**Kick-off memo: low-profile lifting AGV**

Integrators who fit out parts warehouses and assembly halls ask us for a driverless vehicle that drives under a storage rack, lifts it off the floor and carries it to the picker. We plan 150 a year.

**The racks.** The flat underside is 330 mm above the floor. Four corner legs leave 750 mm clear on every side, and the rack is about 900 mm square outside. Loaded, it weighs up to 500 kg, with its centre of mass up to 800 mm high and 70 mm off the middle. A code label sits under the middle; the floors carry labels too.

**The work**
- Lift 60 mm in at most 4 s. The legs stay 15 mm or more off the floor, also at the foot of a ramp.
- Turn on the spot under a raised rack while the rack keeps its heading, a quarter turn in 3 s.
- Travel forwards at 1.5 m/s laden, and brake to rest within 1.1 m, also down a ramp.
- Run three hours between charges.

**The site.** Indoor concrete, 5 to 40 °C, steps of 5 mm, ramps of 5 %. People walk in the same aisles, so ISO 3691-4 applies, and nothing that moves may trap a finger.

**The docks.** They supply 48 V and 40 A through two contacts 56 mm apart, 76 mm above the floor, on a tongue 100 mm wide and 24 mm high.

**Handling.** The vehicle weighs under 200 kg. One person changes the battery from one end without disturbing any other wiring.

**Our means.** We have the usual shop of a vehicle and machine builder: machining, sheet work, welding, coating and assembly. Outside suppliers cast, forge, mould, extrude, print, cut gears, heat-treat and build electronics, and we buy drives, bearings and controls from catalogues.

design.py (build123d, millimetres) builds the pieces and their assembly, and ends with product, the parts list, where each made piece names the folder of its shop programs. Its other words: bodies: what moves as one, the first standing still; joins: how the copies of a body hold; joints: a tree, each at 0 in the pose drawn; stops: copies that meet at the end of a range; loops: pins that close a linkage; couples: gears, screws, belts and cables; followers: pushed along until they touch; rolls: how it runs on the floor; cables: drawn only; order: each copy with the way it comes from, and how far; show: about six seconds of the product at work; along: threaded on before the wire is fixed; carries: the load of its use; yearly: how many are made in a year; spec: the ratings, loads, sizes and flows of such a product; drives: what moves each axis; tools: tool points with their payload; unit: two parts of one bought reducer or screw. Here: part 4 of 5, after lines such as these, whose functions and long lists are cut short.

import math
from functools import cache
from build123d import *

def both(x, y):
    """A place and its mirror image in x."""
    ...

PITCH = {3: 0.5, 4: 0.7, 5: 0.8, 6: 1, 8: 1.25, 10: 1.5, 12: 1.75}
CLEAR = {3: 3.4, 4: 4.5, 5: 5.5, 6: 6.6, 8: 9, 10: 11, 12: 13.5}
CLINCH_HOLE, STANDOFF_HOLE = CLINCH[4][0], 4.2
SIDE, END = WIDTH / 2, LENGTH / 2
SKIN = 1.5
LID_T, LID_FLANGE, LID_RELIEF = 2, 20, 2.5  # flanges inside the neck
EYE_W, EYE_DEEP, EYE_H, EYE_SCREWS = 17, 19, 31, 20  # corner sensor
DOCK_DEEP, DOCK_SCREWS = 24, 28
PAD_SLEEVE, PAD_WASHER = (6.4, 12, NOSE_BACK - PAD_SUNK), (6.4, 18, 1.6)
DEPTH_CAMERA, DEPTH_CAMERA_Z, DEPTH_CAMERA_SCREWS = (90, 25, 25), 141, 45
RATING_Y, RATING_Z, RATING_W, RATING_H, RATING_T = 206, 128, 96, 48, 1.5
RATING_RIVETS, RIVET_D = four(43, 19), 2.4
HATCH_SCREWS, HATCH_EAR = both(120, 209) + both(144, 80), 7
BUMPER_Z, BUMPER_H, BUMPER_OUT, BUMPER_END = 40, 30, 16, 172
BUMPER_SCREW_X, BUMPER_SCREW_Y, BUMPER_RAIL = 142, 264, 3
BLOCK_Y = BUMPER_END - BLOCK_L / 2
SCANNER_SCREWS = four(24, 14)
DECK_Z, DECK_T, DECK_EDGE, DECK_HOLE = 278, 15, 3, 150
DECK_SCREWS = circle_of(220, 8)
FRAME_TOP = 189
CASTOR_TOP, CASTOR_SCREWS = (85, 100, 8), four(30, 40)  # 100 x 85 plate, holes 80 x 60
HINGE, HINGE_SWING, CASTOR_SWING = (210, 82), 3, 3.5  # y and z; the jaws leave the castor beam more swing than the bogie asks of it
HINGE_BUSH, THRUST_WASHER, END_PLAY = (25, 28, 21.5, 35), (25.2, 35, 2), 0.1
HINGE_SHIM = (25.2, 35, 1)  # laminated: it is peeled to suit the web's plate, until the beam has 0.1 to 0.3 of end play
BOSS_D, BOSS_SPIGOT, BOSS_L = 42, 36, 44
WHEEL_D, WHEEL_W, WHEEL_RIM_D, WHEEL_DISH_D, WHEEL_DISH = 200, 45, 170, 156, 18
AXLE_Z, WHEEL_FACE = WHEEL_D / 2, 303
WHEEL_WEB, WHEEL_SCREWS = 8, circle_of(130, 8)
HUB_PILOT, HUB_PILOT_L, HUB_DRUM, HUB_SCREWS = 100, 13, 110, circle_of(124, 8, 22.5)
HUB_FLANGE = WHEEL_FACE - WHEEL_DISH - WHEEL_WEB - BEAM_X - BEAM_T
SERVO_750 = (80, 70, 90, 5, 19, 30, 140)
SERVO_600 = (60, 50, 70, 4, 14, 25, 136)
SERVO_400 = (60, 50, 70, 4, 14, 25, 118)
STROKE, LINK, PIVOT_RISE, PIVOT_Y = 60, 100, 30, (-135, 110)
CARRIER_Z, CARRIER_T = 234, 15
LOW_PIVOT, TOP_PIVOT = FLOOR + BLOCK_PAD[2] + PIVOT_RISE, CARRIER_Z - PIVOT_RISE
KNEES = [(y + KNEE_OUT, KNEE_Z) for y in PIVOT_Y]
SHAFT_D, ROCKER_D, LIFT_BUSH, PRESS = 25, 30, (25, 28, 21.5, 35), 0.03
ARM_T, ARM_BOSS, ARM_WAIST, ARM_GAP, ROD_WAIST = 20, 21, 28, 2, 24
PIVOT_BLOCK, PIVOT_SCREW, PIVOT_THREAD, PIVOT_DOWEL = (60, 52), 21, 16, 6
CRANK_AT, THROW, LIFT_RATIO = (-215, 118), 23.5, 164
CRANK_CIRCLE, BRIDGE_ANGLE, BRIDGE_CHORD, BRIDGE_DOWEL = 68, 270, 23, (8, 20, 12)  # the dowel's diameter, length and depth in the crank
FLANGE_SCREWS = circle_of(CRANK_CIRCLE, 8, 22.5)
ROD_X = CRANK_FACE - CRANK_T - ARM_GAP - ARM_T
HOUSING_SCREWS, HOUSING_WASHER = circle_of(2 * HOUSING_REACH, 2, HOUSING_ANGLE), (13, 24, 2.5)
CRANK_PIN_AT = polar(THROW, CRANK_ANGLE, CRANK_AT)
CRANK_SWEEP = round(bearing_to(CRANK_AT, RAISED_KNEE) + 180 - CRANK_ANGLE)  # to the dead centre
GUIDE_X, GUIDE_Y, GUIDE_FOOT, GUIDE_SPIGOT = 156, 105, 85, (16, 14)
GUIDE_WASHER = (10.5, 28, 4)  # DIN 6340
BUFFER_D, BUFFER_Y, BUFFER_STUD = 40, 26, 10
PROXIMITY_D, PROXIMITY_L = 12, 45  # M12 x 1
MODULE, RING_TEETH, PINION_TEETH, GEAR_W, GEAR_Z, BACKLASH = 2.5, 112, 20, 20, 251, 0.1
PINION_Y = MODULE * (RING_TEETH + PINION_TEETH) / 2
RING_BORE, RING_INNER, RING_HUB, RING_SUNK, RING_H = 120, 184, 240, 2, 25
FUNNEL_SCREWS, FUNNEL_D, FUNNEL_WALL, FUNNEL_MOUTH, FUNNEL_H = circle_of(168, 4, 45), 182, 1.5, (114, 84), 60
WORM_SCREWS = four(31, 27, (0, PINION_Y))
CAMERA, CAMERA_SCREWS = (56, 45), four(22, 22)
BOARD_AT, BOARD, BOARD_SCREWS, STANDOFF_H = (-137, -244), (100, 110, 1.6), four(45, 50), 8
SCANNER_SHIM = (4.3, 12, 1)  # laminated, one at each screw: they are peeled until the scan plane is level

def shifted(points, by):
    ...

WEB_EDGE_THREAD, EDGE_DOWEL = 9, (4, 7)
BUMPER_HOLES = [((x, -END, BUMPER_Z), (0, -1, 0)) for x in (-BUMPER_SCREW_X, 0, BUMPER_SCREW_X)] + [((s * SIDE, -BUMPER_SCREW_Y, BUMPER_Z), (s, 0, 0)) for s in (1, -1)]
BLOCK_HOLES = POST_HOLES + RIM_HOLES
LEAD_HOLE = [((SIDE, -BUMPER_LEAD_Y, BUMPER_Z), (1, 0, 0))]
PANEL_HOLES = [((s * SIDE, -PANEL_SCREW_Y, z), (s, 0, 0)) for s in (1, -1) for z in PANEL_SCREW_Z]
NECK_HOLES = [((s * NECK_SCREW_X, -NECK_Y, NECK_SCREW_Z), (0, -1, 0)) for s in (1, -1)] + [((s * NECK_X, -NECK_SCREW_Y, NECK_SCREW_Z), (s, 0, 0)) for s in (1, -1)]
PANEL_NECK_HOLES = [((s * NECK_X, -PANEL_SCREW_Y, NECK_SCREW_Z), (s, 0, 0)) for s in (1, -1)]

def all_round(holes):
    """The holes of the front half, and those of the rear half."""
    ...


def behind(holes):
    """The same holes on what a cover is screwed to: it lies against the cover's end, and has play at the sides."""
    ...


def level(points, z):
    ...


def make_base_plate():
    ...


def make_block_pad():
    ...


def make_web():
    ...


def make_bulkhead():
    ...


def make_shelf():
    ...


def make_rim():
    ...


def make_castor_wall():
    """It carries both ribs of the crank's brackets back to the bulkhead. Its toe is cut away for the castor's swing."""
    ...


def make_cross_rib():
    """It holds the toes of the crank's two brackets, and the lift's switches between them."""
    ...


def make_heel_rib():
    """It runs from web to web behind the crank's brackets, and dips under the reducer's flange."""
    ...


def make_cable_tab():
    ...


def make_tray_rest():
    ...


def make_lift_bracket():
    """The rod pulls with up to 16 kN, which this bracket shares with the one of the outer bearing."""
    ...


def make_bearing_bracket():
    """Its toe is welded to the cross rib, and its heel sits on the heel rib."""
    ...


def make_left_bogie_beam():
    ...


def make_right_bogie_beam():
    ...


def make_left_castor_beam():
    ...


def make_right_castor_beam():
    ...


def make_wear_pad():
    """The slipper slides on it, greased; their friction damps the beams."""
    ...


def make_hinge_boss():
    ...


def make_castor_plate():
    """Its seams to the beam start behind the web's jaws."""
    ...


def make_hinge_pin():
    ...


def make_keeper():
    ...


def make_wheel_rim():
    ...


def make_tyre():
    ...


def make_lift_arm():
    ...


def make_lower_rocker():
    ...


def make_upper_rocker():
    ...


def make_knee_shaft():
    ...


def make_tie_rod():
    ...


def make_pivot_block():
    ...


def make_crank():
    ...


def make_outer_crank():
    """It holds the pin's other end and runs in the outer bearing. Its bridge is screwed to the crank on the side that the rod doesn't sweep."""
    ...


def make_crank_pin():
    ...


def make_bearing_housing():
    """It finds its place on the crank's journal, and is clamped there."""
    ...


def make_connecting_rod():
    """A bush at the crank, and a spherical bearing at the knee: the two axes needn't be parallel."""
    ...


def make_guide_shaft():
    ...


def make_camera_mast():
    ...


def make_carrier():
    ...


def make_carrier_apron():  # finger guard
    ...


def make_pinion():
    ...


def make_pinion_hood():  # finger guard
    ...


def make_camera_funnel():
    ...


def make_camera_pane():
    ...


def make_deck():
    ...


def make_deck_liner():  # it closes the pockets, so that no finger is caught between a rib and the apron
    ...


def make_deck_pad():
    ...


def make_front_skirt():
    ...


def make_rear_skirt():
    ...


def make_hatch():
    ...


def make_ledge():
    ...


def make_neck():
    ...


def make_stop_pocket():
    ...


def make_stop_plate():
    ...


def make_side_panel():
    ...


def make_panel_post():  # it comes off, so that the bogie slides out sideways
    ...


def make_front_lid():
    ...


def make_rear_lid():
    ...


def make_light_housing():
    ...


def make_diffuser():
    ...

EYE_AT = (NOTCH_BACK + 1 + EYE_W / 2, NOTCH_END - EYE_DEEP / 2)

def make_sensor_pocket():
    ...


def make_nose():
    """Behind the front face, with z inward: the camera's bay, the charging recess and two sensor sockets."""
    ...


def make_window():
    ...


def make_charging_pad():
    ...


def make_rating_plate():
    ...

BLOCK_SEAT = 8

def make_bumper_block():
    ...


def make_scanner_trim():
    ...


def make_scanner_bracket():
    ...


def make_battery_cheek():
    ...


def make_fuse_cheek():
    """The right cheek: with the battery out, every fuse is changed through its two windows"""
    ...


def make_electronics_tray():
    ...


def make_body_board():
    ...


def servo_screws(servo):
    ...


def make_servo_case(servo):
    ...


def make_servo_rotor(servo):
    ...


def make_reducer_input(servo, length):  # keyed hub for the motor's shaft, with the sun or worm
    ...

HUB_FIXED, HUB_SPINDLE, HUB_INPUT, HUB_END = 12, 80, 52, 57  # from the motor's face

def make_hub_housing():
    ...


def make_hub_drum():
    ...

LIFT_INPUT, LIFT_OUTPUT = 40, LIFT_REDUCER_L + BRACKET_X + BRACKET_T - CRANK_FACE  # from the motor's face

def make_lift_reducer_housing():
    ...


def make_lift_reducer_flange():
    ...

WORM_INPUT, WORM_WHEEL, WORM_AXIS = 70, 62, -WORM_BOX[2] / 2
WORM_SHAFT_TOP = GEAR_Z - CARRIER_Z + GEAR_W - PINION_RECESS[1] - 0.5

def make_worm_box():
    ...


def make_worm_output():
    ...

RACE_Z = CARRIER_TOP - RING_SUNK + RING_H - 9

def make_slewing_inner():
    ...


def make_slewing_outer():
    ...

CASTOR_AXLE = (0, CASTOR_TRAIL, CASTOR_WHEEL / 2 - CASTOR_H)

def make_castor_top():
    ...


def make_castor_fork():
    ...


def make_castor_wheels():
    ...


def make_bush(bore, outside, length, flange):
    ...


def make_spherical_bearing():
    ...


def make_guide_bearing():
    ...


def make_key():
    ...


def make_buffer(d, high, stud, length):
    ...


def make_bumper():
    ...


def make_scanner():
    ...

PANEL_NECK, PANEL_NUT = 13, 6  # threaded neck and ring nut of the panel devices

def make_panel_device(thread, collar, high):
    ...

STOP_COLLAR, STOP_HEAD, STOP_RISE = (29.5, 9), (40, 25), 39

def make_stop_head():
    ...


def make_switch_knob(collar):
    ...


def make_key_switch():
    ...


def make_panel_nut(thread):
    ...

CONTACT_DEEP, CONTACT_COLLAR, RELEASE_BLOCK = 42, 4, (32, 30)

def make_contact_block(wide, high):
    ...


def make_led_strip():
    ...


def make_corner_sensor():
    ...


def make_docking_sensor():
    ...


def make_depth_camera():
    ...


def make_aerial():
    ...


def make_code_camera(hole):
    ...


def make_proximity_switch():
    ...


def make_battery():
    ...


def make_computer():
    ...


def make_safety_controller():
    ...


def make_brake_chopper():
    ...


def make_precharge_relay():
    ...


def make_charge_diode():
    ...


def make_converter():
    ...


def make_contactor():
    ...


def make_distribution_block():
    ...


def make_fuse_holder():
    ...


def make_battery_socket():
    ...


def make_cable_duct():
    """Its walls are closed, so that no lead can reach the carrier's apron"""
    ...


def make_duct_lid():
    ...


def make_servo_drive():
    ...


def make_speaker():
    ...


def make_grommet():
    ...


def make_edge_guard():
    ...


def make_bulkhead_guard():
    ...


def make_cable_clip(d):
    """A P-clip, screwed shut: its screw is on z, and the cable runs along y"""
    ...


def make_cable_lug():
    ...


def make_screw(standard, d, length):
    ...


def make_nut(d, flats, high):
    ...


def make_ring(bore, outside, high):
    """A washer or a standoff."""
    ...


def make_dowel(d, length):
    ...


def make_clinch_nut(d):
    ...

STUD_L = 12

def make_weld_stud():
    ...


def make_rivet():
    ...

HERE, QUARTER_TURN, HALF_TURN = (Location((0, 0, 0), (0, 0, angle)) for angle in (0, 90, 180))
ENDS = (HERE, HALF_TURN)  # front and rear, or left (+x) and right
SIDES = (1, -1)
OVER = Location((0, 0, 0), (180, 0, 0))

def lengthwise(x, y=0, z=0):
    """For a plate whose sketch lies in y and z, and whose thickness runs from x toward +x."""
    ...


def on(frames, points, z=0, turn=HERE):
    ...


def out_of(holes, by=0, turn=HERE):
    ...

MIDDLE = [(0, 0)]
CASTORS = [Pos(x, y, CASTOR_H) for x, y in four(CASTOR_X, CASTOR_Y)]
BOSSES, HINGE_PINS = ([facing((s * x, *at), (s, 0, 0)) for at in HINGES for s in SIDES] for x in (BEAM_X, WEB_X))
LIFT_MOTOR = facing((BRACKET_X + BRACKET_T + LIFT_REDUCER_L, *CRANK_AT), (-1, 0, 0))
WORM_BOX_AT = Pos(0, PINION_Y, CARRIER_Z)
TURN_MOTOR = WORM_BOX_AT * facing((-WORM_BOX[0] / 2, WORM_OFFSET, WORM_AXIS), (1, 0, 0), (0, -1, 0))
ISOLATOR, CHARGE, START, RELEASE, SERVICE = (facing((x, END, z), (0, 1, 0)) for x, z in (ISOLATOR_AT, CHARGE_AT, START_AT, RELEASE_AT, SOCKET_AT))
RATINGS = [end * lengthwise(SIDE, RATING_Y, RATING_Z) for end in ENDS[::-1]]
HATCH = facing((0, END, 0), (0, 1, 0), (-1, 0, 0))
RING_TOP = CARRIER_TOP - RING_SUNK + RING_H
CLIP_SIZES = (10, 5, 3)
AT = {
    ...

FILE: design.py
    "Isolator": [ISOLATOR],
    "Isolator nut": on([ISOLATOR], MIDDLE, -SKIN, OVER),
    "Isolator contacts": [ISOLATOR],
    "Charge socket": [CHARGE],
    "Charge nut": on([CHARGE], MIDDLE, -SKIN, OVER),
    "Release switch": [RELEASE],
    "Release nut": on([RELEASE], MIDDLE, -SKIN, OVER),
    "Release contacts": [RELEASE],
    "Start button": [START],
    "Start nut": on([START], MIDDLE, -SKIN, OVER),
    "Service socket": [SERVICE],
    "Service nut": on([SERVICE], MIDDLE, -SKIN, OVER),
    "Hatch": [HATCH],
    "Hatch nut": on([HATCH], HATCH_SCREWS, -SKIN, OVER),
    "Hatch screw": on([HATCH], HATCH_SCREWS, SKIN),
    "Rating plate": RATINGS,
    "Rivet": on(RATINGS, RATING_RIVETS, RATING_T),
    "Grommet": out_of(all_round(LEAD_HOLE)),
    "Bumper": ENDS,
    "Bumper screw": out_of(all_round(BUMPER_HOLES), BUMPER_RAIL),
    "Bumper block": [end * lengthwise(SIDE, y, z) for end in ENDS for y, z in both(BLOCK_Y, BUMPER_Z)],
    "Block screw": out_of(all_round(BLOCK_HOLES), BLOCK_SEAT),
    "Side panel": ENDS,
    "Front lid": [HERE],
    "Rear lid": [HERE],
    "Lid nut": out_of(behind(all_round(NECK_HOLES + PANEL_NECK_HOLES)), -LID_T, OVER),
    "Cover screw": out_of(all_round(NECK_HOLES) + all_round(PANEL_NECK_HOLES) + all_round(PANEL_HOLES)),
}

# Screws: standard, thread, length. Those of the running gear, lift and deck go in with medium threadlocker;
# those of the lift's reducer, crank and bearing housing are class 12.9
SCREWS = {
    "Keeper screw": ("ISO4762", 5, 12), "Hinge screw": ("ISO10642", 8, 16), "Castor screw": ("ISO4762", 8, 20), "Wear pad screw": ("ISO10642", 4, 10),
    "Bracket foot screw": ("ISO10642", 8, 20), "Bracket toe screw": ("ISO4762", 8, 20), "Hatch screw": ("ISO7380", 4, 8),
    "Bridge screw": ("ISO4762", 8, 65), "Crank target": ("ISO4762", 5, 6), "Housing screw": ("ISO4762", 12, 35), "Hub screw": ("ISO4762", 6, 16),
    "Wheel motor screw": ("ISO4762", 5, 16), "Wheel screw": ("ISO4762", 6, 16), "Lift reducer screw": ("ISO4762", 5, 30), "Motor screw": ("ISO4762", 4, 16),
    "Crank screw": ("ISO4762", 8, 30), "Clamp screw": ("ISO4762", 6, 25), "Lower block screw": ("ISO10642", 8, 25),
    "Upper block screw": ("ISO4762", 8, 20), "Guide bearing screw": ("ISO4762", 5, 10), "Guide screw": ("ISO4762", 10, 20), "Foot screw": ("ISO4762", 5, 10),
    "Camera screw": ("ISO4762", 4, 40), "Apron screw": ("ISO7380", 4, 8), "Worm box screw": ("ISO4762", 6, 20), "Pinion screw": ("ISO7380", 6, 16),
    "Ring screw": ("ISO4762", 8, 30), "Funnel screw": ("ISO7380", 4, 10), "Deck screw": ("ISO4762", 8, 20), "Pad screw": ("ISO10642", 5, 16),
    "Home target": ("ISO7380", 5, 6), "Cheek screw": ("ISO4762", 5, 10), "Hood screw": ("ISO7380", 4, 8), "Clip screw": ("ISO7380", 4, 8),
    "Duct screw": ("ISO7380", 4, 8), "Battery screw": ("ISO7380", 6, 12), "Fuse screw": ("ISO4762", 4, 6), "Unit screw": ("ISO4762", 4, 8),
    "Servo drive screw": ("ISO4762", 4, 12), "Board screw": ("ISO4762", 3, 6), "Scanner screw": ("ISO4762", 4, 16), "Sensor screw": ("ISO4762", 3, 10),
    "Pad bolt": ("ISO10642", 6, 20), "Bumper screw": ("ISO7380", 4, 10), "Block screw": ("ISO4762", 4, 16), "Cover screw": ("ISO7380", 4, 8),
    "Tray screw": ("ISO4762", 4, 8), "Bracket screw": ("ISO4762", 4, 12), "Post screw": ("ISO7380", 4, 10),
}

if __name__ == "__main__":
    assembly = Compound(children=[
        *[at * make_base_plate() for at in AT["Base plate"]],  # Base plate
        *[at * make_web() for at in AT["Web"]],  # Web
        *[at * make_bulkhead() for at in AT["Bulkhead"]],  # Bulkhead
        *[at * make_shelf() for at in AT["Shelf"]],  # Shelf
        *[at * make_rim() for at in AT["Rim"]],  # Rim
        *[at * make_block_pad() for at in AT["Block pad"]],  # Block pad
        *[at * make_castor_wall() for at in AT["Castor wall"]],  # Castor wall
        *[at * make_cross_rib() for at in AT["Cross rib"]],  # Cross rib
        *[at * make_heel_rib() for at in AT["Heel rib"]],  # Heel rib
        *[at * make_cable_tab() for at in AT["Cable tab"]],  # Cable tab
        *[at * make_lift_bracket() for at in AT["Lift bracket"]],  # Lift bracket
        *[at * make_screw(*SCREWS["Bracket foot screw"]) for at in AT["Bracket foot screw"]],  # Bracket foot screw
        *[at * make_screw(*SCREWS["Bracket toe screw"]) for at in AT["Bracket toe screw"]],  # Bracket toe screw
        *[at * make_bearing_bracket() for at in AT["Bearing bracket"]],  # Bearing bracket
        *[at * make_tray_rest() for at in AT["Tray rest"]],  # Tray rest
        *[at * make_left_castor_beam() for at in AT["Left castor beam"]],  # Left castor beam
        *[at * make_right_castor_beam() for at in AT["Right castor beam"]],  # Right castor beam
        *[at * make_left_bogie_beam() for at in AT["Left bogie beam"]],  # Left bogie beam
        *[at * make_right_bogie_beam() for at in AT["Right bogie beam"]],  # Right bogie beam
        *[at * make_wear_pad() for at in AT["Wear pad"]],  # Wear pad
        *[at * make_screw(*SCREWS["Wear pad screw"]) for at in AT["Wear pad screw"]],  # Wear pad screw
        *[at * make_hinge_boss() for at in AT["Hinge boss"]],  # Hinge boss
        *[at * make_castor_plate() for at in AT["Castor plate"]],  # Castor plate

        *[at * make_bush(*HINGE_BUSH) for at in AT["Hinge bush"]],  # Hinge bush
        *[at * make_hinge_pin() for at in AT["Hinge pin"]],  # Hinge pin
        *[at * make_screw(*SCREWS["Hinge screw"]) for at in AT["Hinge screw"]],  # Hinge screw
        *[at * make_ring(*HINGE_SHIM) for at in AT["Hinge shim"]],  # Hinge shim
        *[at * make_ring(*THRUST_WASHER) for at in AT["Thrust washer"]],  # Thrust washer
        *[at * make_keeper() for at in AT["Keeper"]],  # Keeper
        *[at * make_screw(*SCREWS["Keeper screw"]) for at in AT["Keeper screw"]],  # Keeper screw
        *[at * make_castor_top() for at in AT["Castor top"]],  # Castor top
        *[at * make_castor_fork() for at in AT["Castor fork"]],  # Castor fork
        *[at * make_castor_wheels() for at in AT["Castor wheels"]],  # Castor wheels
        *[at * make_screw(*SCREWS["Castor screw"]) for at in AT["Castor screw"]],  # Castor screw
        *[at * make_hub_housing() for at in AT["Hub housing"]],  # Hub housing
        *[at * make_hub_drum() for at in AT["Hub drum"]],  # Hub drum
        *[at * make_reducer_input(SERVO_750, HUB_INPUT) for at in AT["Hub sun"]],  # Hub sun
        *[at * make_screw(*SCREWS["Hub screw"]) for at in AT["Hub screw"]],  # Hub screw
        *[at * make_servo_case(SERVO_750) for at in AT["Wheel motor"]],  # Wheel motor
        *[at * make_servo_rotor(SERVO_750) for at in AT["Wheel rotor"]],  # Wheel rotor
        *[at * make_screw(*SCREWS["Wheel motor screw"]) for at in AT["Wheel motor screw"]],  # Wheel motor screw
        *[at * make_wheel_rim() for at in AT["Wheel rim"]],  # Wheel rim
        *[at * make_tyre() for at in AT["Tyre"]],  # Tyre
        *[at * make_screw(*SCREWS["Wheel screw"]) for at in AT["Wheel screw"]],  # Wheel screw
        *[at * make_lift_reducer_housing() for at in AT["Lift reducer"]],  # Lift reducer
        *[at * make_lift_reducer_flange() for at in AT["Lift flange"]],  # Lift flange
        *[at * make_reducer_input(SERVO_600, LIFT_INPUT) for at in AT["Lift input"]],  # Lift input
        *[at * make_screw(*SCREWS["Lift reducer screw"]) for at in AT["Lift reducer screw"]],  # Lift reducer screw
        *[at * make_servo_case(SERVO_600) for at in AT["Lift motor"]],  # Lift motor
        *[at * make_servo_rotor(SERVO_600) for at in AT["Lift rotor"]],  # Lift rotor
        *[at * make_screw(*SCREWS["Motor screw"]) for at in AT["Motor screw"]],  # Motor screw
        *[at * make_crank() for at in AT["Crank"]],  # Crank
        *[at * make_screw(*SCREWS["Crank screw"]) for at in AT["Crank screw"]],  # Crank screw
        *[at * make_dowel(*BRIDGE_DOWEL[:2]) for at in AT["Crank dowel"]],  # Crank dowel
        *[at * make_crank_pin() for at in AT["Crank pin"]],  # Crank pin
        *[at * make_outer_crank() for at in AT["Outer crank"]],  # Outer crank
        *[at * make_screw(*SCREWS["Bridge screw"]) for at in AT["Bridge screw"]],  # Bridge screw
        *[at * make_screw(*SCREWS["Crank target"]) for at in AT["Crank target"]],  # Crank target
        *[at * make_bearing_housing() for at in AT["Bearing housing"]],  # Bearing housing
        *[at * make_spherical_bearing() for at in AT["Crank bearing"]],  # Crank bearing
        *[at * make_ring(*HOUSING_WASHER) for at in AT["Housing washer"]],  # Housing washer
        *[at * make_screw(*SCREWS["Housing screw"]) for at in AT["Housing screw"]],  # Housing screw
        *[at * make_connecting_rod() for at in AT["Connecting rod"]],  # Connecting rod
        *[at * make_bush(*LIFT_BUSH) for at in AT["Rod bush"]],  # Rod bush
        *[at * make_spherical_bearing() for at in AT["Rod bearing"]],  # Rod bearing
        *[at * make_lift_arm() for at in AT["Lift arm"]],  # Lift arm
        *[at * make_bush(*LIFT_BUSH) for at in AT["Arm bush"]],  # Arm bush
        *[at * make_lower_rocker() for at in AT["Lower rocker"]],  # Lower rocker
        *[at * make_upper_rocker() for at in AT["Upper rocker"]],  # Upper rocker
        *[at * make_key() for at in AT["Key"]],  # Key
        *[at * make_knee_shaft() for at in AT["Knee shaft"]],  # Knee shaft
        *[at * make_tie_rod() for at in AT["Tie rod"]],  # Tie rod
        *[at * make_screw(*SCREWS["Clamp screw"]) for at in AT["Clamp screw"]],  # Clamp screw
        *[at * make_pivot_block() for at in AT["Pivot block"]],  # Pivot block
        *[at * make_bush(*LIFT_BUSH) for at in AT["Block bush"]],  # Block bush
        *[at * make_dowel(PIVOT_DOWEL, 16) for at in AT["Block dowel"]],  # Block dowel
        *[at * make_screw(*SCREWS["Lower block screw"]) for at in AT["Lower block screw"]],  # Lower block screw
        *[at * make_screw(*SCREWS["Upper block screw"]) for at in AT["Upper block screw"]],  # Upper block screw
        *[at * make_guide_bearing() for at in AT["Guide bearing"]],  # Guide bearing
        *[at * make_screw(*SCREWS["Guide bearing screw"]) for at in AT["Guide bearing screw"]],  # Guide bearing screw
        *[at * make_guide_shaft() for at in AT["Guide shaft"]],  # Guide shaft
        *[at * make_ring(*GUIDE_WASHER) for at in AT["Guide washer"]],  # Guide washer
        *[at * make_screw(*SCREWS["Guide screw"]) for at in AT["Guide screw"]],  # Guide screw
        *[at * make_buffer(BUFFER_D, CARRIER_Z - FRAME_TOP, 8, BUFFER_STUD) for at in AT["Buffer"]],  # Buffer
        *[at * make_screw(*SCREWS["Foot screw"]) for at in AT["Foot screw"]],  # Foot screw
        *[at * make_proximity_switch() for at in AT["Proximity switch"]],  # Proximity switch
        *[at * make_nut(PROXIMITY_D, 18, 6) for at in AT["Switch nut"]],  # Switch nut
        *[at * make_camera_mast() for at in AT["Camera mast"]],  # Camera mast
        *[at * make_code_camera(CLEAR[4]) for at in AT["Rack camera"]],  # Rack camera
        *[at * make_code_camera(4) for at in AT["Floor camera"]],  # Floor camera
        *[at * make_screw(*SCREWS["Camera screw"]) for at in AT["Camera screw"]],  # Camera screw
        *[at * make_carrier() for at in AT["Carrier"]],  # Carrier
        *[at * make_carrier_apron() for at in AT["Carrier apron"]],  # Carrier apron
        *[at * make_screw(*SCREWS["Apron screw"]) for at in AT["Apron screw"]],  # Apron screw
        *[at * make_worm_box() for at in AT["Worm box"]],  # Worm box
        *[at * make_worm_output() for at in AT["Worm output"]],  # Worm output
        *[at * make_reducer_input(SERVO_400, WORM_INPUT) for at in AT["Worm input"]],  # Worm input
        *[at * make_screw(*SCREWS["Worm box screw"]) for at in AT["Worm box screw"]],  # Worm box screw
        *[at * make_servo_case(SERVO_400) for at in AT["Turn motor"]],  # Turn motor
        *[at * make_servo_rotor(SERVO_400) for at in AT["Turn rotor"]],  # Turn rotor
        *[at * make_pinion() for at in AT["Pinion"]],  # Pinion
        *[at * make_ring(6.4, 18, 1.6) for at in AT["Pinion washer"]],  # Pinion washer
        *[at * make_screw(*SCREWS["Pinion screw"]) for at in AT["Pinion screw"]],  # Pinion screw
        *[at * make_slewing_inner() for at in AT["Slewing inner ring"]],  # Slewing inner ring
        *[at * make_slewing_outer() for at in AT["Slewing outer ring"]],  # Slewing outer ring
        *[at * make_screw(*SCREWS["Ring screw"]) for at in AT["Ring screw"]],  # Ring screw
        *[at * make_camera_funnel() for at in AT["Camera funnel"]],  # Camera funnel
        *[at * make_camera_pane() for at in AT["Camera pane"]],  # Camera pane
        *[at * make_pinion_hood() for at in AT["Pinion hood"]],  # Pinion hood
        *[at * make_screw(*SCREWS["Hood screw"]) for at in AT["Hood screw"]],  # Hood screw
        *[at * make_screw(*SCREWS["Funnel screw"]) for at in AT["Funnel screw"]],  # Funnel screw
        *[at * make_deck() for at in AT["Deck"]],  # Deck
        *[at * make_deck_liner() for at in AT["Deck liner"]],  # Deck liner
        *[at * make_screw(*SCREWS["Deck screw"]) for at in AT["Deck screw"]],  # Deck screw
        *[at * make_deck_pad() for at in AT["Deck pad"]],  # Deck pad
        *[at * make_screw(*SCREWS["Pad screw"]) for at in AT["Pad screw"]],  # Pad screw
        *[at * make_screw(*SCREWS["Home target"]) for at in AT["Home target"]],  # Home target
        *[at * make_battery() for at in AT["Battery"]],  # Battery
        *[at * make_battery_socket() for at in AT["Battery socket"]],  # Battery socket
        *[at * make_battery_cheek() for at in AT["Battery cheek"]],  # Battery cheek
        *[at * make_fuse_cheek() for at in AT["Fuse cheek"]],  # Fuse cheek
        *[at * make_clinch_nut(6) for at in AT["Cheek nut"]],  # Cheek nut
        *[at * make_screw(*SCREWS["Cheek screw"]) for at in AT["Cheek screw"]],  # Cheek screw
        *[at * make_screw(*SCREWS["Battery screw"]) for at in AT["Battery screw"]],  # Battery screw
        *[at * make_fuse_holder() for at in AT["Fuse holder"]],  # Fuse holder
        *[at * make_screw(*SCREWS["Fuse screw"]) for at in AT["Fuse screw"]],  # Fuse screw
        *[at * make_contactor() for at in AT["Contactor"]],  # Contactor
        *[at * make_precharge_relay() for at in AT["Precharge relay"]],  # Precharge relay
        *[at * make_brake_chopper() for at in AT["Brake chopper"]],  # Brake chopper
        *[at * make_converter() for at in AT["Converter"]],  # Converter
        *[at * make_speaker() for at in AT["Speaker"]],  # Speaker
        *[at * make_screw(*SCREWS["Unit screw"]) for at in AT["Unit screw"]],  # Unit screw
        *[at * make_screw(*SCREWS["Tray screw"]) for at in AT["Tray screw"]],  # Tray screw
        *[at * make_distribution_block() for at in AT["Distribution block"]],  # Distribution block
        *[at * make_charge_diode() for at in AT["Charge diode"]],  # Charge diode
        *[at * make_cable_duct() for at in AT["Cable duct"]],  # Cable duct
        *[at * make_duct_lid() for at in AT["Duct lid"]],  # Duct lid
        *[at * make_screw(*SCREWS["Duct screw"]) for at in AT["Duct screw"]],  # Duct screw
        *[at * make_edge_guard() for at in AT["Edge guard"]],  # Edge guard
        *[at * make_bulkhead_guard() for at in AT["Bulkhead guard"]],  # Bulkhead guard
        *[at * make_cable_clip(CLIP_SIZES[0]) for at in AT["Power clip"]],  # Power clip
        *[at * make_cable_clip(CLIP_SIZES[1]) for at in AT["Encoder clip"]],  # Encoder clip
        *[at * make_cable_clip(CLIP_SIZES[2]) for at in AT["Sensor clip"]],  # Sensor clip
        *[at * make_screw(*SCREWS["Clip screw"]) for at in AT["Clip screw"]],  # Clip screw
        *[at * make_servo_drive() for at in AT["Servo drive"]],  # Servo drive
        *[at * make_screw(*SCREWS["Servo drive screw"]) for at in AT["Servo drive screw"]],  # Servo drive screw
        *[at * make_electronics_tray() for at in AT["Electronics tray"]],  # Electronics tray
        *[at * make_clinch_nut(4) for at in AT["Tray nut"]],  # Tray nut
        *[at * make_ring(3, STANDOFF_HOLE, STANDOFF_H) for at in AT["Standoff"]],  # Standoff
        *[at * make_body_board() for at in AT["Body board"]],  # Body board
        *[at * make_screw(*SCREWS["Board screw"]) for at in AT["Board screw"]],  # Board screw
        *[at * make_computer() for at in AT["Computer"]],  # Computer
        *[at * make_safety_controller() for at in AT["Safety controller"]],  # Safety controller
        *[at * make_scanner() for at in AT["Scanner"]],  # Scanner
        *[at * make_ring(*SCANNER_SHIM) for at in AT["Scanner shim"]],  # Scanner shim
        *[at * make_scanner_bracket() for at in AT["Scanner bracket"]],  # Scanner bracket
        *[at * make_screw(*SCREWS["Scanner screw"]) for at in AT["Scanner screw"]],  # Scanner screw
        *[at * make_screw(*SCREWS["Bracket screw"]) for at in AT["Bracket screw"]],  # Bracket screw
        *[at * make_dowel(EDGE_DOWEL[0], 12) for at in AT["Scanner dowel"]],  # Scanner dowel
        *[at * make_scanner_trim() for at in AT["Scanner trim"]],  # Scanner trim
        *[at * make_panel_post() for at in AT["Panel post"]],  # Panel post
        *[at * make_screw(*SCREWS["Post screw"]) for at in AT["Post screw"]],  # Post screw
        *[at * make_front_skirt() for at in AT["Front skirt"]],  # Front skirt
        *[at * make_rear_skirt() for at in AT["Rear skirt"]],  # Rear skirt
        *[at * make_ledge() for at in AT["Ledge"]],  # Ledge
        *[at * make_neck() for at in AT["Neck"]],  # Neck
        *[at * make_stop_pocket() for at in AT["Stop pocket"]],  # Stop pocket
        *[at * make_stop_plate() for at in AT["Stop plate"]],  # Stop plate
        *[at * make_panel_device(22, *STOP_COLLAR) for at in AT["Stop body"]],  # Stop body
        *[at * make_stop_head() for at in AT["Stop head"]],  # Stop head
        *[at * make_panel_nut(22) for at in AT["Stop nut"]],  # Stop nut
        *[at * make_contact_block(38, 20) for at in AT["Stop contacts"]],  # Stop contacts
        *[at * make_light_housing() for at in AT["Light housing"]],  # Light housing
        *[at * make_led_strip() for at in AT["Light strip"]],  # Light strip
        *[at * make_diffuser() for at in AT["Diffuser"]],  # Diffuser
        *[at * make_sensor_pocket() for at in AT["Sensor pocket"]],  # Sensor pocket
        *[at * make_corner_sensor() for at in AT["Corner sensor"]],  # Corner sensor
        *[at * make_screw(*SCREWS["Sensor screw"]) for at in AT["Sensor screw"]],  # Sensor screw
        *[at * make_nose() for at in AT["Nose"]],  # Nose
        *[at * make_weld_stud() for at in AT["Nose stud"]],  # Nose stud
        *[at * make_ring(4.3, 12, 1) for at in AT["Nose washer"]],  # Nose washer
        *[at * make_nut(4, 7, 3.2) for at in AT["Nose nut"]],  # Nose nut
        *[at * make_window() for at in AT["Window"]],  # Window
        *[at * make_depth_camera() for at in AT["Depth camera"]],  # Depth camera
        *[at * make_aerial() for at in AT["Aerial"]],  # Aerial
        *[at * make_docking_sensor() for at in AT["Docking sensor"]],  # Docking sensor
        *[at * make_charging_pad() for at in AT["Charging pad"]],  # Charging pad
        *[at * make_screw(*SCREWS["Pad bolt"]) for at in AT["Pad bolt"]],  # Pad bolt
        *[at * make_ring(*PAD_SLEEVE) for at in AT["Pad sleeve"]],  # Pad sleeve
        *[at * make_ring(*PAD_WASHER) for at in AT["Pad washer"]],  # Pad washer
        *[at * make_cable_lug() for at in AT["Cable lug"]],  # Cable lug
        *[at * make_nut(6, 10, 5.2) for at in AT["Pad nut"]],  # Pad nut
        *[at * make_switch_knob(36) for at in AT["Isolator"]],  # Isolator
        *[at * make_panel_nut(22) for at in AT["Isolator nut"]],  # Isolator nut
        *[at * make_contact_block(40, 40) for at in AT["Isolator contacts"]],  # Isolator contacts
        *[at * make_panel_device(22, 28, 12) for at in AT["Charge socket"]],  # Charge socket
        *[at * make_panel_nut(22) for at in AT["Charge nut"]],  # Charge nut
        *[at * make_key_switch() for at in AT["Release switch"]],  # Release switch
        *[at * make_panel_nut(22) for at in AT["Release nut"]],  # Release nut
        *[at * make_contact_block(*RELEASE_BLOCK) for at in AT["Release contacts"]],  # Release contacts
        *[at * make_panel_device(22, 25, 3) for at in AT["Start button"]],  # Start button
        *[at * make_panel_nut(22) for at in AT["Start nut"]],  # Start nut
        *[at * make_panel_device(16, 20, 12) for at in AT["Service socket"]],  # Service socket
        *[at * make_panel_nut(16) for at in AT["Service nut"]],  # Service nut
        *[at * make_hatch() for at in AT["Hatch"]],  # Hatch
        *[at * make_clinch_nut(4) for at in AT["Hatch nut"]],  # Hatch nut
        *[at * make_screw(*SCREWS["Hatch screw"]) for at in AT["Hatch screw"]],  # Hatch screw
        *[at * make_rating_plate() for at in AT["Rating plate"]],  # Rating plate
        *[at * make_rivet() for at in AT["Rivet"]],  # Rivet
        *[at * make_grommet() for at in AT["Grommet"]],  # Grommet
        *[at * make_bumper() for at in AT["Bumper"]],  # Bumper
        *[at * make_screw(*SCREWS["Bumper screw"]) for at in AT["Bumper screw"]],  # Bumper screw
        *[at * make_bumper_block() for at in AT["Bumper block"]],  # Bumper block
        *[at * make_screw(*SCREWS["Block screw"]) for at in AT["Block screw"]],  # Block screw
        *[at * make_side_panel() for at in AT["Side panel"]],  # Side panel
        *[at * make_front_lid() for at in AT["Front lid"]],  # Front lid
        *[at * make_rear_lid() for at in AT["Rear lid"]],  # Rear lid
        *[at * make_clinch_nut(4) for at in AT["Lid nut"]],  # Lid nut
        *[at * make_screw(*SCREWS["Cover screw"]) for at in AT["Cover screw"]],  # Cover screw
    ])


# The product


def copies(name, *numbers):
    return [f"{name}-{n}" for n in numbers or range(1, len(AT[name]) + 1)]


def every(*names):
    return [copy for name in names for copy in copies(name)]


def share(names, k, of=2):
    """The k-th of equal shares of the copies of each name."""
    return [copy for name in names for copy in copies(name)[k * len(AT[name]) // of:(k + 1) * len(AT[name]) // of]]


def xyz(vector):
    return [round(c, 4) + 0 for c in vector]


def made(material, finish, **words):
    return {"material": material, "finish": finish, **words}


def unit(name, material, finish, grams, *lists):
    return {"bought": name, "material": material, "finish": finish, "grams": grams, **({"threads": sum(lists, [])} if lists else {})}


def threads(points, way, d, length, pitch=None, male=False):
    """Threads that start at the points and run the given way."""
    return [{"male": male, "d": d, "pitch": pitch or PITCH[d], "from": xyz(p), "to": xyz(Vector(p) + Vector(way) * length)} for p in points]


def panel_thread(d):
    return threads([(0, 0, -0.5)], BELOW, d, PANEL_NECK - 0.5, 1.5, male=True)


def ring_nut(d, start=0, length=PANEL_NUT):
    return threads([(0, 0, start)], ABOVE, d, length, 1.5)


ABOVE, BELOW, LEFT, RIGHT, AHEAD, BEHIND = (0, 0, 1), (0, 0, -1), (1, 0, 0), (-1, 0, 0), (0, -1, 0), (0, 1, 0)
S235, S355, DC01, CHROME_MOLY = "mild steel S235", "structural steel S355", "steel DC01", "alloy steel 42CrMo4"
AL_PLATE, AL_SHEET = "aluminium 6061-T6", "aluminium 5052-H32"
BLACK, WHITE, ZINC, BRIGHT, BLACKENED, PLASTIC = "#1d1d1f paint", "#f2f2f2 paint", "zinc steel", "bright steel", "blackened steel", "black plastic"

MAIN_FRAME = ["Base plate", "Web", "Bulkhead", "Shelf", "Rim", "Block pad", "Castor wall", "Cross rib", "Heel rib", "Bearing bracket", "Cable tab", "Tray rest"]
BEAM_NAMES = ["Left castor beam", "Right castor beam", "Left bogie beam", "Right bogie beam"]
COVER = ["Ledge", "Neck", "Stop pocket", "Stop plate"]

MADE = {
    **{name: made(S355, BLACK) for name in MAIN_FRAME + BEAM_NAMES + ["Hinge boss", "Castor plate"]},
    **{name: made(S235, BLACK) for name in ("Rim", "Cable tab", "Tray rest")},
    "Hinge pin": made(CHROME_MOLY, BRIGHT),
    "Keeper": made(S235, ZINC),
    "Wear pad": made("phosphor bronze", "bronze"),
    "Lift bracket": made(S355, BLACKENED),
    "Wheel rim": made(AL_PLATE, "aluminium"),
    "Tyre": made("rubber", "#262626 rubber"),  # polyurethane of 90 Shore A, cured on the rim
    "Crank": made(CHROME_MOLY, BLACKENED),
    "Outer crank": made(CHROME_MOLY, BLACKENED),
    "Bearing housing": made(S355, BLACKENED),
    "Crank pin": made(CHROME_MOLY, BRIGHT),
    "Connecting rod": made(S355, BLACKENED),
    "Lift arm": made(S355, BLACKENED),
    "Lower rocker": made(CHROME_MOLY, BRIGHT),
    "Upper rocker": made(CHROME_MOLY, BRIGHT),
    "Knee shaft": made(CHROME_MOLY, BRIGHT),
    "Tie rod": made(S355, BLACKENED),
    "Pivot block": made(AL_PLATE, "aluminium"),
    "Guide shaft": made("hardened shaft steel", BRIGHT),
    "Camera mast": made(DC01, ZINC),
    "Carrier": made(AL_PLATE, "black anodised aluminium"),
    "Carrier apron": made(AL_SHEET, BLACK),
    "Pinion": made("case-hardening steel 16MnCr5", BRIGHT),
    "Camera funnel": made("aluminium 1050-H14", "black anodised aluminium"),
    "Camera pane": made("acrylic", "clear"),
    "Pinion hood": made(AL_SHEET, "aluminium"),
    "Deck": made(AL_PLATE, "#38383a anodised aluminium"),
    "Deck liner": made(AL_SHEET, "aluminium"),
    "Deck pad": made(S235, "nickel"),
    "Battery cheek": made(S235, ZINC),
    "Fuse cheek": made(S235, ZINC),
    "Electronics tray": made(AL_SHEET, "aluminium"),
    "Body board": made("FR4", "green plastic"),
    "Scanner bracket": made(AL_PLATE, "aluminium"),
    "Scanner trim": made("rubber", "black rubber"),
    **{name: made(DC01, WHITE) for name in ["Front skirt", "Rear skirt", "Side panel", "Hatch", *COVER]},
    "Panel post": made(S235, BLACK),
    "Light housing": made("ABS", "white plastic"),
    "Diffuser": made("acrylic", "#5ff5f5 plastic"),
    "Sensor pocket": made("ABS", "white plastic"),
    "Nose": made("PA12", PLASTIC),
    "Window": made("acrylic", "#141416 plastic"),
    "Charging pad": made("copper", "nickel"),
    "Rating plate": made("ABS", "#b4b4b6 plastic"),
    "Bumper block": made("acetal (POM)", PLASTIC),
    "Front lid": made(AL_SHEET, BLACK),
    "Rear lid": made(AL_SHEET, BLACK),
}

WHEEL_MOTOR = "servo motor 48 V 750 W 20 A, 2.4 N m, 3000 rpm, with 24 V brake, encoder, safety encoder and a flying lead of 4 mm2, flange 80"
MIDDLE_MOTOR = "servo motor 48 V 600 W 16 A, 1.91 N m, 3000 rpm, with 24 V brake, absolute encoder and a flying lead of 2.5 mm2, flange 60"
SMALL_MOTOR = "servo motor 48 V 400 W 11 A, 1.27 N m, 3000 rpm, with 24 V brake, absolute encoder and a flying lead of 2.5 mm2, flange 60"
HUB_REDUCER = "planetary hub reducer 15:1, two stages, on taper roller bearings with oil seal"
LIFT_REDUCER = "cycloidal reducer size 25, 164:1, 245 N m, 612 peak, main bearings for 784 N m and 7 kN, with motor adapter, sealed"
WORM_REDUCER = "worm gearbox 25:1, centre distance 45, keyed output shaft 16, sealed"
SLEWING_RING = "slewing ring, sealed four-point ball bearing, 112 outer teeth of module 2.5"
CASTOR = "twin-wheel swivel castor 75 mm, 250 kg, polyurethane, plate 100 x 85 tapped M8, with foot guard"
STOP_BUTTON = "emergency stop switch, drum head 40, 22 mm mounting, 2 NC"
ISOLATOR_SWITCH = "battery isolator switch 60 V 80 A, 22 mm mounting"
START_BUTTON = "push button 22 mm, 1 NO, 24 V, start and reset"
SERVICE_SOCKET = "panel socket M16, 8 poles, service Ethernet and outside 24 V for the safety controller, with cap"
CHARGE_SOCKET = "charging socket 60 V 15 A, shrouded contacts, 22 mm mounting, with cap"
RELEASE_SWITCH = "key switch 22 mm, 24 V, 2 NO, spring return, asks for brake release"
TRUNKING = "cable trunking 25 x 40, closed walls, with snap-on lid, cut to 472 and notched"
BUSH = "mild steel strip with sintered bronze and PTFE lining", "tin-plated steel"
LIFT_BUSH_UNIT = unit("flanged composite bush 25 x 28 x 21.5, flange 35", *BUSH, 24)
JOINT_UNIT = unit("spherical plain bearing GE25, 25 x 42 x 20, PTFE liner", "bearing steel 100Cr6", BRIGHT, 115)  # its two rings are drawn as one
CASE = "aluminium", "black anodised aluminium"


def motor_threads(servo, place=HERE):
    return threads([(place * Pos(*p)).position for p in servo_screws(servo)], place.z_axis.direction, servo[3], 11)


BOUGHT = {
    **{name: {"bought": f"{standard} M{d}x{length}"} for name, (standard, d, length) in SCREWS.items()},
    **{name: {"bought": "{} M{}x{}".format(*SCREWS[name]), "finish": "stainless steel"} for name in ("Pad screw", "Pad bolt")},
    # The wrapped bushes are sold a few hundredths over their bores, and are drawn as they sit
    "Hinge bush": LIFT_BUSH_UNIT,
    "Rod bush": LIFT_BUSH_UNIT,
    "Arm bush": LIFT_BUSH_UNIT,
    "Block bush": LIFT_BUSH_UNIT,
    "Rod bearing": JOINT_UNIT,
    "Crank bearing": JOINT_UNIT,
    "Thrust washer": unit("hardened support washer DIN988 S 25 x 35 x 2", "spring steel", BRIGHT, 7),
    "Hinge shim": unit("laminated shim ring 25.2 x 35, peeled by 0.05 to suit", "stainless steel 304", "stainless steel", 3.6),
    "Housing washer": {"bought": "ISO7089 M12"},
    "Scanner shim": unit("laminated shim washer 4.3 x 12 x 1, peels by 0.05", "stainless steel 304", "stainless steel", 0.8),
    "Buffer": unit("rubber buffer 40 x 45, one stud M8 x 10", "rubber", "black rubber", 90, threads([(0, 0, 0)], BELOW, 8, BUFFER_STUD, male=True)),
    "Castor top": unit(CASTOR, "steel", ZINC, 860, threads(level(CASTOR_SCREWS, 0), BELOW, 8, CASTOR_TOP[2])),
    "Castor fork": unit(CASTOR, "steel", BLACK, 600),
    "Castor wheels": unit(CASTOR, "polyurethane", "#303030 plastic", 350),  # the two wheels turn apart from each other, and are drawn as one
    "Crank dowel": {"bought": "ISO2338 8x20"},
    "Block dowel": {"bought": "ISO2338 6x16"},
    "Scanner dowel": {"bought": "ISO2338 4x12"},
    "Hub housing": unit(HUB_REDUCER, "steel", BLACKENED, 2100, threads(level(HUB_SCREWS, HUB_PILOT_L), ABOVE, 6, HUB_FIXED), motor_threads(SERVO_750)),
    "Hub drum": unit(HUB_REDUCER, "steel", BRIGHT, 1550, threads(level(WHEEL_SCREWS, HUB_PILOT_L + HUB_FLANGE), BELOW, 6, HUB_FLANGE - HUB_FIXED - 1)),
    "Hub sun": unit(HUB_REDUCER, "steel", BRIGHT, 130),
    "Wheel motor": unit(WHEEL_MOTOR, *CASE, 2100),
    "Wheel rotor": unit(WHEEL_MOTOR, "steel", BRIGHT, 800),
    "Lift reducer": unit(LIFT_REDUCER, "steel", BLACKENED, 2350, motor_threads(SERVO_600)),
    "Lift flange": unit(LIFT_REDUCER, "steel", BRIGHT, 1850, threads(level(FLANGE_SCREWS, 0), BELOW, 8, 18)),
    "Lift input": unit(LIFT_REDUCER, "steel", BRIGHT, 110),
    "Lift motor": unit(MIDDLE_MOTOR, *CASE, 1500),
    "Lift rotor": unit(MIDDLE_MOTOR, "steel", BRIGHT, 600),
    "Turn motor": unit(SMALL_MOTOR, *CASE, 1250),
    "Turn rotor": unit(SMALL_MOTOR, "steel", BRIGHT, 450),
    "Worm box": unit(WORM_REDUCER, "aluminium", "grey paint", 950, threads(level(shifted(WORM_SCREWS, (0, -PINION_Y)), 0), BELOW, 6, 14), motor_threads(SERVO_400, WORM_BOX_AT.inverse() * TURN_MOTOR)),
    "Worm output": unit(WORM_REDUCER, "steel", BRIGHT, 550, threads([(0, 0, WORM_SHAFT_TOP)], BELOW, 6, 16)),
    "Worm input": unit(WORM_REDUCER, "steel", BRIGHT, 200),
    "Slewing inner ring": unit(SLEWING_RING, CHROME_MOLY, BLACKENED, 2900, threads(level(FUNNEL_SCREWS, RING_TOP), BELOW, 4, 10)),
    "Slewing outer ring": unit(SLEWING_RING, CHROME_MOLY, BLACKENED, 6000, threads(level(DECK_SCREWS, DECK_Z + RING_SUNK), BELOW, 8, 20)),
    "Key": unit("parallel key DIN6885 A 8 x 7 x 25, steel C45", "steel C45", BRIGHT, 10),
    "Guide bearing": unit("self-aligning plain linear bearing 25 x 40 x 59, round flange, PTFE liner", "aluminium", "aluminium", 150),
    "Proximity switch": unit("inductive proximity switch M12 x 1, 24 V PNP, 4 mm", "brass", "nickel", 25, threads([(0, 0, 0)], BELOW, PROXIMITY_D, PROXIMITY_L, 1, male=True)),
    "Switch nut": {"bought": "ISO4035 M12x1"},
    "Rack camera": unit("code reading camera 24 V 4 W with ring light", *CASE, 190),
    "Floor camera": unit("code reading camera 24 V 4 W with ring light, tapped", *CASE, 190, threads(level(CAMERA_SCREWS, 0), ABOVE, 4, CAMERA[1] - 15)),
    "Pinion washer": unit("large washer ISO7093 M6, 18 x 1.6, zinc steel", "mild steel", ZINC, 2.8),
    "Pad washer": unit("large washer ISO7093 M6, 18 x 1.6, zinc steel", "mild steel", ZINC, 2.8),
    "Pad sleeve": unit("round spacer M6 x 4, bore 6.4, outside 12, brass", "brass", "nickel", 2.7),
    "Cable lug": unit("bare ring terminal 10 mm2, M6", "copper", "tin", 3.6),
    "Grommet": {**unit("rubber grommet for an 8 mm hole, 8 x 5, 1.5 mm panel", "rubber", "black rubber", 0.5), "flexible": True},
    "Edge guard": unit("rubber edge trim for 8 mm plate, cut to 135", "rubber", "black rubber", 3),
    "Bulkhead guard": {**unit("self-gripping rubber edge trim with steel clip core, for 5 mm plate, cut to 232", "rubber", "black rubber", 4), "flexible": True},
    **{name: unit(f"P-clip for a cable of {d}, black nylon, M4", "PA6", PLASTIC, 0.6) for name, d in zip(("Power clip", "Encoder clip", "Sensor clip"), CLIP_SIZES)},
    "Guide washer": unit("thick hardened washer DIN6340 M10, 28 x 4", "steel C45", BLACKENED, 16),
    "Nose washer": unit("large washer ISO7093 M4, 12 x 1, zinc steel", "mild steel", ZINC, 0.8),
    "Nose nut": {"bought": "ISO4032 M4"},
    "Pad nut": {"bought": "ISO4032 M6"},
    "Nose stud": unit("weld stud M4 x 12, ISO 13918 PT, steel 4.8, copper plated", S235, "copper plated steel", 1, threads([(0, 0, 2)], ABOVE, 4, STUD_L - 2, male=True)),
    "Tray nut": {"bought": "CLINCH M4"},
    "Lid nut": {"bought": "CLINCH M4"},
    "Hatch nut": {"bought": "CLINCH M4"},
    "Cheek nut": {"bought": "CLINCH M6"},
    "Standoff": {"bought": "STANDOFF M3x8"},
    "Rivet": {**unit("closed-end pop rivet 2.4 x 7, dome head", "aluminium", "aluminium", 0.2), "set": True},
    "Battery": unit("LiFePO4 battery pack 48 V 30 Ah, 80 A, slide-in, with protection board, thermistors, shunt, CAN and a fused charging port that wakes it", "steel", "dark grey paint", 13000),
    "Battery socket": unit("blind-mate battery socket 60 V 100 A, with charging and signal contacts; its insert floats by 2", "PA6", PLASTIC, 150),
    "Fuse holder": unit("panel fuse holder, wired from behind, with MIDI fuse 58 V 60 A", "PA6", PLASTIC, 50),
    "Contactor": unit("sealed DC contactor 100 A, coil 24 V 3 W, with mirror contact", "PA6", PLASTIC, 190),
    "Precharge relay": unit("precharge relay 60 V 10 A, coil 24 V 3 W, with resistor 22 ohm 25 W", "PA6", PLASTIC, 90),
    "Brake chopper": unit("brake chopper 58 V 40 A, with resistor 1.5 ohm 100 W, 2 kW for 3 s, and thermal cut-out", "aluminium", "aluminium", 380),
    "Charge diode": unit("ideal blocking diode 60 V 50 A", "aluminium", "aluminium", 100),
    "Converter": unit("DC-DC converter 48 V to 24 V 10 A, four outputs with electronic fuses that reset themselves", "aluminium", "aluminium", 300),
    "Distribution block": unit("panel fuse block 58 V 100 A, wired from behind, three bars, screw terminals for 16 mm2, eight fused outlets", "PA6", PLASTIC, 220),
    "Cable duct": unit(TRUNKING, "PVC", "grey plastic", 90),
    "Duct lid": unit(TRUNKING, "PVC", "grey plastic", 30),
    "Speaker": unit("speaker 8 ohm 5 W, 52 mm", "steel", PLASTIC, 80),
    "Servo drive": unit("servo drive 48 V 25 A, 60 A for 2 s, CANopen, with STO and SS1, 24 V logic feed, brake output, limit inputs and terminals 41 A for 6 mm2", *CASE, 300),
    "Computer": unit("navigation computer 24 V 25 W, fanless, with inertial sensor, radio, Ethernet switch and CAN", *CASE, 650),
    "Safety controller": unit("safety controller 24 V 5 W, two channels, two supply inputs, with speed monitor for two encoders, STO, brake and contactor outputs", "PC", "yellow plastic", 380),
    "Scanner": unit("safety laser scanner 270 degrees, 24 V 5 W, Ethernet and paired safety outputs", "aluminium", "#18181a plastic", 600, threads(level(SCANNER_SCREWS, 0), ABOVE, 4, 10)),
    "Stop body": unit(STOP_BUTTON, "PA6", PLASTIC, 14, panel_thread(22)),
    "Stop head": unit(STOP_BUTTON, "PA6", "#d4141e plastic", 14),
    "Stop nut": unit(STOP_BUTTON, "PA6", "grey plastic", 4, ring_nut(22)),
    "Stop contacts": unit(STOP_BUTTON, "PA6", "grey plastic", 28, ring_nut(22, -PANEL_NECK, CONTACT_COLLAR)),
    "Isolator": unit(ISOLATOR_SWITCH, "PA6", PLASTIC, 20, panel_thread(22)),
    "Isolator nut": unit(ISOLATOR_SWITCH, "PA6", "grey plastic", 4, ring_nut(22)),
    "Isolator contacts": unit(ISOLATOR_SWITCH, "PA6", "grey plastic", 110, ring_nut(22, -PANEL_NECK, CONTACT_COLLAR)),
    "Charge socket": unit(CHARGE_SOCKET, "PA6", PLASTIC, 30, panel_thread(22)),
    "Charge nut": unit(CHARGE_SOCKET, "PA6", "grey plastic", 4, ring_nut(22)),
    "Release switch": unit(RELEASE_SWITCH, "PA6", PLASTIC, 16, panel_thread(22)),
    "Release nut": unit(RELEASE_SWITCH, "PA6", "grey plastic", 4, ring_nut(22)),
    "Release contacts": unit(RELEASE_SWITCH, "PA6", "grey plastic", 30, ring_nut(22, -PANEL_NECK, CONTACT_COLLAR)),
    "Start button": unit(START_BUTTON, "stainless steel", "stainless steel", 25, panel_thread(22)),
    "Start nut": unit(START_BUTTON, "brass", "nickel", 8, ring_nut(22)),
    "Service socket": unit(SERVICE_SOCKET, "brass", PLASTIC, 25, panel_thread(16)),
    "Service nut": unit(SERVICE_SOCKET, "brass", "nickel", 6, ring_nut(16)),
    "Light strip": unit("LED strip cyan 24 V 3 W, 12 x 185, self-adhesive", "silicone", "white plastic", 6),
    "Corner sensor": unit("photoelectric distance sensor 24 V PNP, 1 m", "ABS", "#2a2a2c plastic", 20,
                          threads([(EYE_AT[0] - EYE_W / 2, EYE_AT[1], s * EYE_SCREWS / 2) for s in SIDES], LEFT, 3, 8)),
    "Docking sensor": unit("ultrasonic distance sensor 24 V PNP, 0.5 m", "ABS", PLASTIC, 20, threads(level(both(DOCK_SCREWS / 2, 0), 0), ABOVE, 3, 8)),
    "Depth camera": unit("depth camera 5 V 3 W, USB", *CASE, 75, threads(level(both(DEPTH_CAMERA_SCREWS / 2, 0), 0), ABOVE, 3, 8)),
    "Aerial": unit("patch aerial 2.4 and 5 GHz, self-adhesive", "FR4", PLASTIC, 4),
    "Bumper": unit("safety edge 30 x 16, two channels, on an aluminium rail, bent to order", "rubber EPDM", "black rubber", 520),  # profile and rail are drawn as one
}

PIECES = {**{name: {"folder": name.lower().replace(" ", "_"), **words} for name, words in MADE.items()}, **BOUGHT}

# What moves as one
CASTOR_NAMES = ["front left", "front right", "rear left", "rear right"]
BEAM_BODIES = ["left castor beam", "right castor beam", "left bogie", "right bogie"]
LINK_NAMES = ["front lower link", "rear lower link", "front upper link", "rear upper link"]
BODIES = {
    "frame": every("Base plate"),
    **{name: every(BEAM_NAMES[k]) + share(["Hinge boss", "Hinge bush", "Castor plate", "Castor screw", "Castor top"], k, 4)
       + (share(["Wear pad", "Wear pad screw", "Hub housing", "Hub screw", "Wheel motor", "Wheel motor screw"], k - 2) if k > 1 else []) for k, name in enumerate(BEAM_BODIES)},
    **{f"{side} wheel": share(["Hub drum", "Wheel rim", "Tyre", "Wheel screw"], k) for k, side in enumerate(("left", "right"))},
    **{f"{side} rotor": share(["Hub sun", "Wheel rotor"], k) for k, side in enumerate(("left", "right"))},
    **{f"{name} fork": copies("Castor fork", k + 1) for k, name in enumerate(CASTOR_NAMES)},
    **{f"{name} castor": copies("Castor wheels", k + 1) for k, name in enumerate(CASTOR_NAMES)},
    "crank": every("Lift flange", "Crank", "Crank screw", "Crank dowel", "Crank pin", "Outer crank", "Bridge screw", "Crank target"),
    "lift rotor": every("Lift rotor", "Lift input"),
    "rod": every("Connecting rod", "Rod bush", "Rod bearing"),
    **{name: [every("Lower rocker", "Upper rocker")[k]] + share(["Lift arm", "Arm bush", "Key"], k, 4) for k, name in enumerate(LINK_NAMES)},
    "knee bar": every("Knee shaft", "Tie rod", "Clamp screw"),
    "carrier": every("Carrier", "Carrier apron", "Apron screw", "Upper block screw", "Guide shaft", "Guide washer", "Guide screw", "Worm box", "Worm box screw", "Turn motor",
                     "Slewing inner ring", "Ring screw", "Camera funnel", "Camera pane", "Funnel screw", "Pinion hood", "Hood screw")
    + share(["Pivot block", "Block bush", "Block dowel", "Motor screw"], 1) + ["Proximity switch-3", "Switch nut-3"],
    "deck": every("Deck", "Deck liner", "Slewing outer ring", "Deck screw", "Deck pad", "Pad screw", "Home target"),
    "pinion": every("Pinion", "Worm output", "Pinion washer", "Pinion screw"),
    "turn rotor": every("Turn rotor", "Worm input"),
}


def joined(how, first, second):
    """Joins each copy of the longer list to its share of the shorter one."""
    count = max(len(first), len(second))
    return [[first[k * len(first) // count], second[k * len(second) // count], how] for k in range(count)]


SKIRTS = every("Front skirt", "Rear skirt")
JOINS = (
    # MIG fillets
    joined("weld", every("Web", "Bulkhead", "Rim", "Block pad", "Castor wall", "Cross rib", "Heel rib", "Bearing bracket"), every("Base plate"))
    + joined("weld", every("Shelf", "Bulkhead", "Tray rest"), copies("Web", 1, 2) * 5)
    + joined("weld", every("Bulkhead"), copies("Web", 2, 1))
    + joined("weld", every("Shelf") * 2, every("Bulkhead"))
    + joined("weld", every("Castor wall"), ["Bulkhead-1"])
    + joined("weld", every("Castor wall", "Bearing bracket"), every("Cross rib"))
    + joined("weld", every("Castor wall", "Bearing bracket", "Web"), every("Heel rib"))
    + joined("weld", every("Cable tab"), ["Shelf-2"])
    + joined("weld", every("Hinge boss", "Castor plate"), every(*BEAM_NAMES) * 2)
    # TIG seams, ground flush, and stud welds
    + joined("weld", SKIRTS, every("Ledge"))
    + joined("weld", SKIRTS, every("Stop pocket"))
    + joined("weld", every("Ledge"), every("Neck"))
    + joined("weld", every("Stop pocket"), every("Stop plate"))
    + joined("weld", every("Nose stud"), every("Front skirt"))
    + joined("press", every("Hinge bush"), every("Hinge boss"))
    + joined("press", every("Crank dowel"), every("Crank"))
    + joined("press", every("Crank bearing"), every("Bearing housing"))
    + joined("press", every("Scanner dowel"), every("Scanner bracket"))
    + joined("press", every("Rod bush", "Rod bearing"), every("Connecting rod"))
    + joined("press", every("Arm bush"), every("Lift arm"))
    + joined("press", every("Lift arm"), every("Lower rocker", "Upper rocker"))
    + joined("press", every("Block bush"), every("Pivot block"))
    + joined("press", every("Block dowel"), every("Pivot block"))
    + joined("press", every("Tray nut", "Standoff"), every("Electronics tray"))
    + joined("press", every("Lid nut"), every("Front lid", "Rear lid"))
    + joined("press", every("Hatch nut"), every("Rear skirt"))
    + joined("press", every("Cheek nut"), every("Battery cheek", "Fuse cheek"))
    + joined("snap", every("Duct lid"), every("Cable duct"))
    + joined("clamp", every("Bulkhead guard"), every("Bulkhead"))
    + joined("clamp", every("Tie rod") * 2, every("Knee shaft"))
    + joined("overmould", every("Tyre"), every("Wheel rim"))
    + joined("stake", every("Rivet"), SKIRTS)  # they are set by pulling their mandrels
    # Polyurethane adhesive, and the tape of the light strips and aerials
    + joined("glue", every("Light housing"), SKIRTS)
    + joined("glue", every("Sensor pocket"), SKIRTS)
    + joined("glue", every("Light strip"), every("Light housing"))
    + joined("glue", every("Diffuser"), every("Light housing"))
    + joined("glue", every("Window"), every("Nose"))
    + joined("glue", every("Aerial"), every("Rating plate"))
    + joined("glue", every("Camera pane"), every("Camera funnel"))
    + joined("glue", every("Deck liner"), every("Deck"))
    + joined("glue", every("Scanner trim"), every("Ledge"))
)


def hinge(name, on_body, at, axis, moves=None, **words):
    return {"name": name, "type": "hinge", "on": on_body, "moves": moves or name, "at": xyz(at), "axis": list(axis), **words}


def pin(first, second, at):
    return {"between": [first, second], "at": xyz((0, *at)), "axis": list(LEFT)}


BEAM_SWINGS = [CASTOR_SWING] * 2 + [HINGE_SWING] * 2
JOINTS = [
    *[hinge(name, "frame", (boss * Pos(0, 0, BOSS_L / 2)).position, LEFT, range=[-swing, swing]) for name, boss, swing in zip(BEAM_BODIES, BOSSES, BEAM_SWINGS)],
    *[hinge(f"{side} {part}", f"{side} bogie", (s * (WHEEL_FACE - WHEEL_W / 2), 0, AXLE_Z), LEFT) for s, side in zip(SIDES, ("left", "right")) for part in ("wheel", "rotor")],
    *[hinge(f"{name} swivel", body, at.position, ABOVE, f"{name} fork") for at, name, body in zip(CASTORS, CASTOR_NAMES, BEAM_BODIES)],
    *[hinge(f"{name} castor", f"{name} fork", (at * Pos(*CASTOR_AXLE)).position, LEFT) for at, name in zip(CASTORS, CASTOR_NAMES)],
    hinge("crank", "frame", (0, *CRANK_AT), LEFT, range=[0, CRANK_SWEEP]),
    hinge("lift rotor", "frame", LIFT_MOTOR.position, LEFT),
    hinge("rod", "crank", (ROD_X + ARM_T / 2, *CRANK_PIN_AT), LEFT),
    *[hinge(name, "frame", (0, y, LOW_PIVOT), LEFT) for name, y in zip(LINK_NAMES[:2], PIVOT_Y)],
    hinge("knee bar", LINK_NAMES[0], (0, *KNEES[0]), LEFT),
    *[hinge(name, "knee bar", (0, *knee), LEFT) for name, knee in zip(LINK_NAMES[2:], KNEES)],
    # The top of the stroke is the crank's dead centre, where the drive's limit switch stands; the crank can overrun it by 20 degrees, and the deck only sinks again
    {"name": "lift", "type": "slide", "on": "frame", "moves": "carrier", "at": [GUIDE_X, GUIDE_Y, FRAME_TOP], "axis": list(ABOVE), "range": [0, STROKE]},
    hinge("deck turn", "carrier", (0, 0, RACE_Z), ABOVE, "deck"),
    hinge("pinion", "carrier", (0, PINION_Y, GEAR_Z), ABOVE),
    hinge("turn rotor", "carrier", TURN_MOTOR.position, LEFT),
]
LOOPS = [
    {**pin("rod", "knee bar", KNEES[0]), "at": xyz((ROD_X + ARM_T / 2, *KNEES[0]))},
    pin(LINK_NAMES[1], "knee bar", KNEES[1]),
    *[pin(name, "carrier", (y, TOP_PIVOT)) for name, y in zip(LINK_NAMES[2:], PIVOT_Y)],
]

# Order of assembly


def put(names, way, travel):
    return [{"put": names, "from": xyz(way), "travel": travel}]


def first(names):
    return [{"put": names}]


def along(names, path):
    return [{"put": names, "path": path}]


def lifted_in(names, *moves):
    """Each copy is lowered into the frame, and then moved aside to its place."""
    return [step for copy, aside in zip(names, moves) for step in along([copy], aside + [[0, 0, 200]])]


def fit(names, travel=None, sign=1):
    """Brings copies in along their own axes; those of one direction share a step."""
    ways = {}
    for copy in names:
        name, number = copy.rsplit("-", 1)
        way = tuple(xyz(AT[name][int(number) - 1].z_axis.direction * sign))
        ways.setdefault((name, way), []).append(copy)
    return [step for (name, way), same in ways.items() for step in put(same, way, travel or SCREWS[name][2] + 2)]


def fit_round(names, *moves, travel=None):
    """As fit, for places that can't be reached straight: the moves lead on from there until the way up is free."""
    return [step for last in fit(names, travel) for step in along(last["put"], [xyz(Vector(last["from"]) * last["travel"]), *moves, [0, 0, 200]])]


def group(name, steps):
    return [{"group": name, "steps": steps}]


def sideways(name, travel):
    """A left and a right copy, each from its own side."""
    return put(copies(name, 1), LEFT, travel) + put(copies(name, 2), RIGHT, travel)


def beam(k):
    """A beam is welded to its boss and castor plate, and gets its bushes."""
    def part(*names):
        return share(names, k, 4)

    out = Vector(SIDES[k % 2], 0, 0)
    return first(every(BEAM_NAMES[k])) + put(part("Hinge boss"), out, 15) + put(part("Castor plate"), -out, 10) + fit(part("Hinge bush"), 25)


def bogie(k):
    """Beam, reducer, motor and wheel are built on the bench."""
    def part(*names):
        return share(names, k)

    out, inward = (SIDES[k], 0, 0), (-SIDES[k], 0, 0)
    return (
        group(f"wheel {k + 1}", first(part("Wheel rim")) + fit(part("Tyre"), 50))
        + group(f"bogie {k + 1}", beam(k + 2) + fit(part("Wear pad"), 10) + fit(part("Wear pad screw"))
                + put(part("Hub housing", "Hub drum", "Hub sun"), out, 20) + fit(part("Hub screw"))
                + put(part("Wheel motor", "Wheel rotor"), inward, 40) + fit(part("Wheel motor screw"))
                + put([f"@wheel {k + 1}"], out, 50) + fit(part("Wheel screw")))
    )


def bushed(name, k, *inserts):
    """A piece with what is pressed into it."""
    count = len(AT[name])
    return group(f"{name} {k + 1}".lower(), first(copies(name, k + 1)) + [step for insert in inserts for step in fit(share([insert], k, count), 25)])
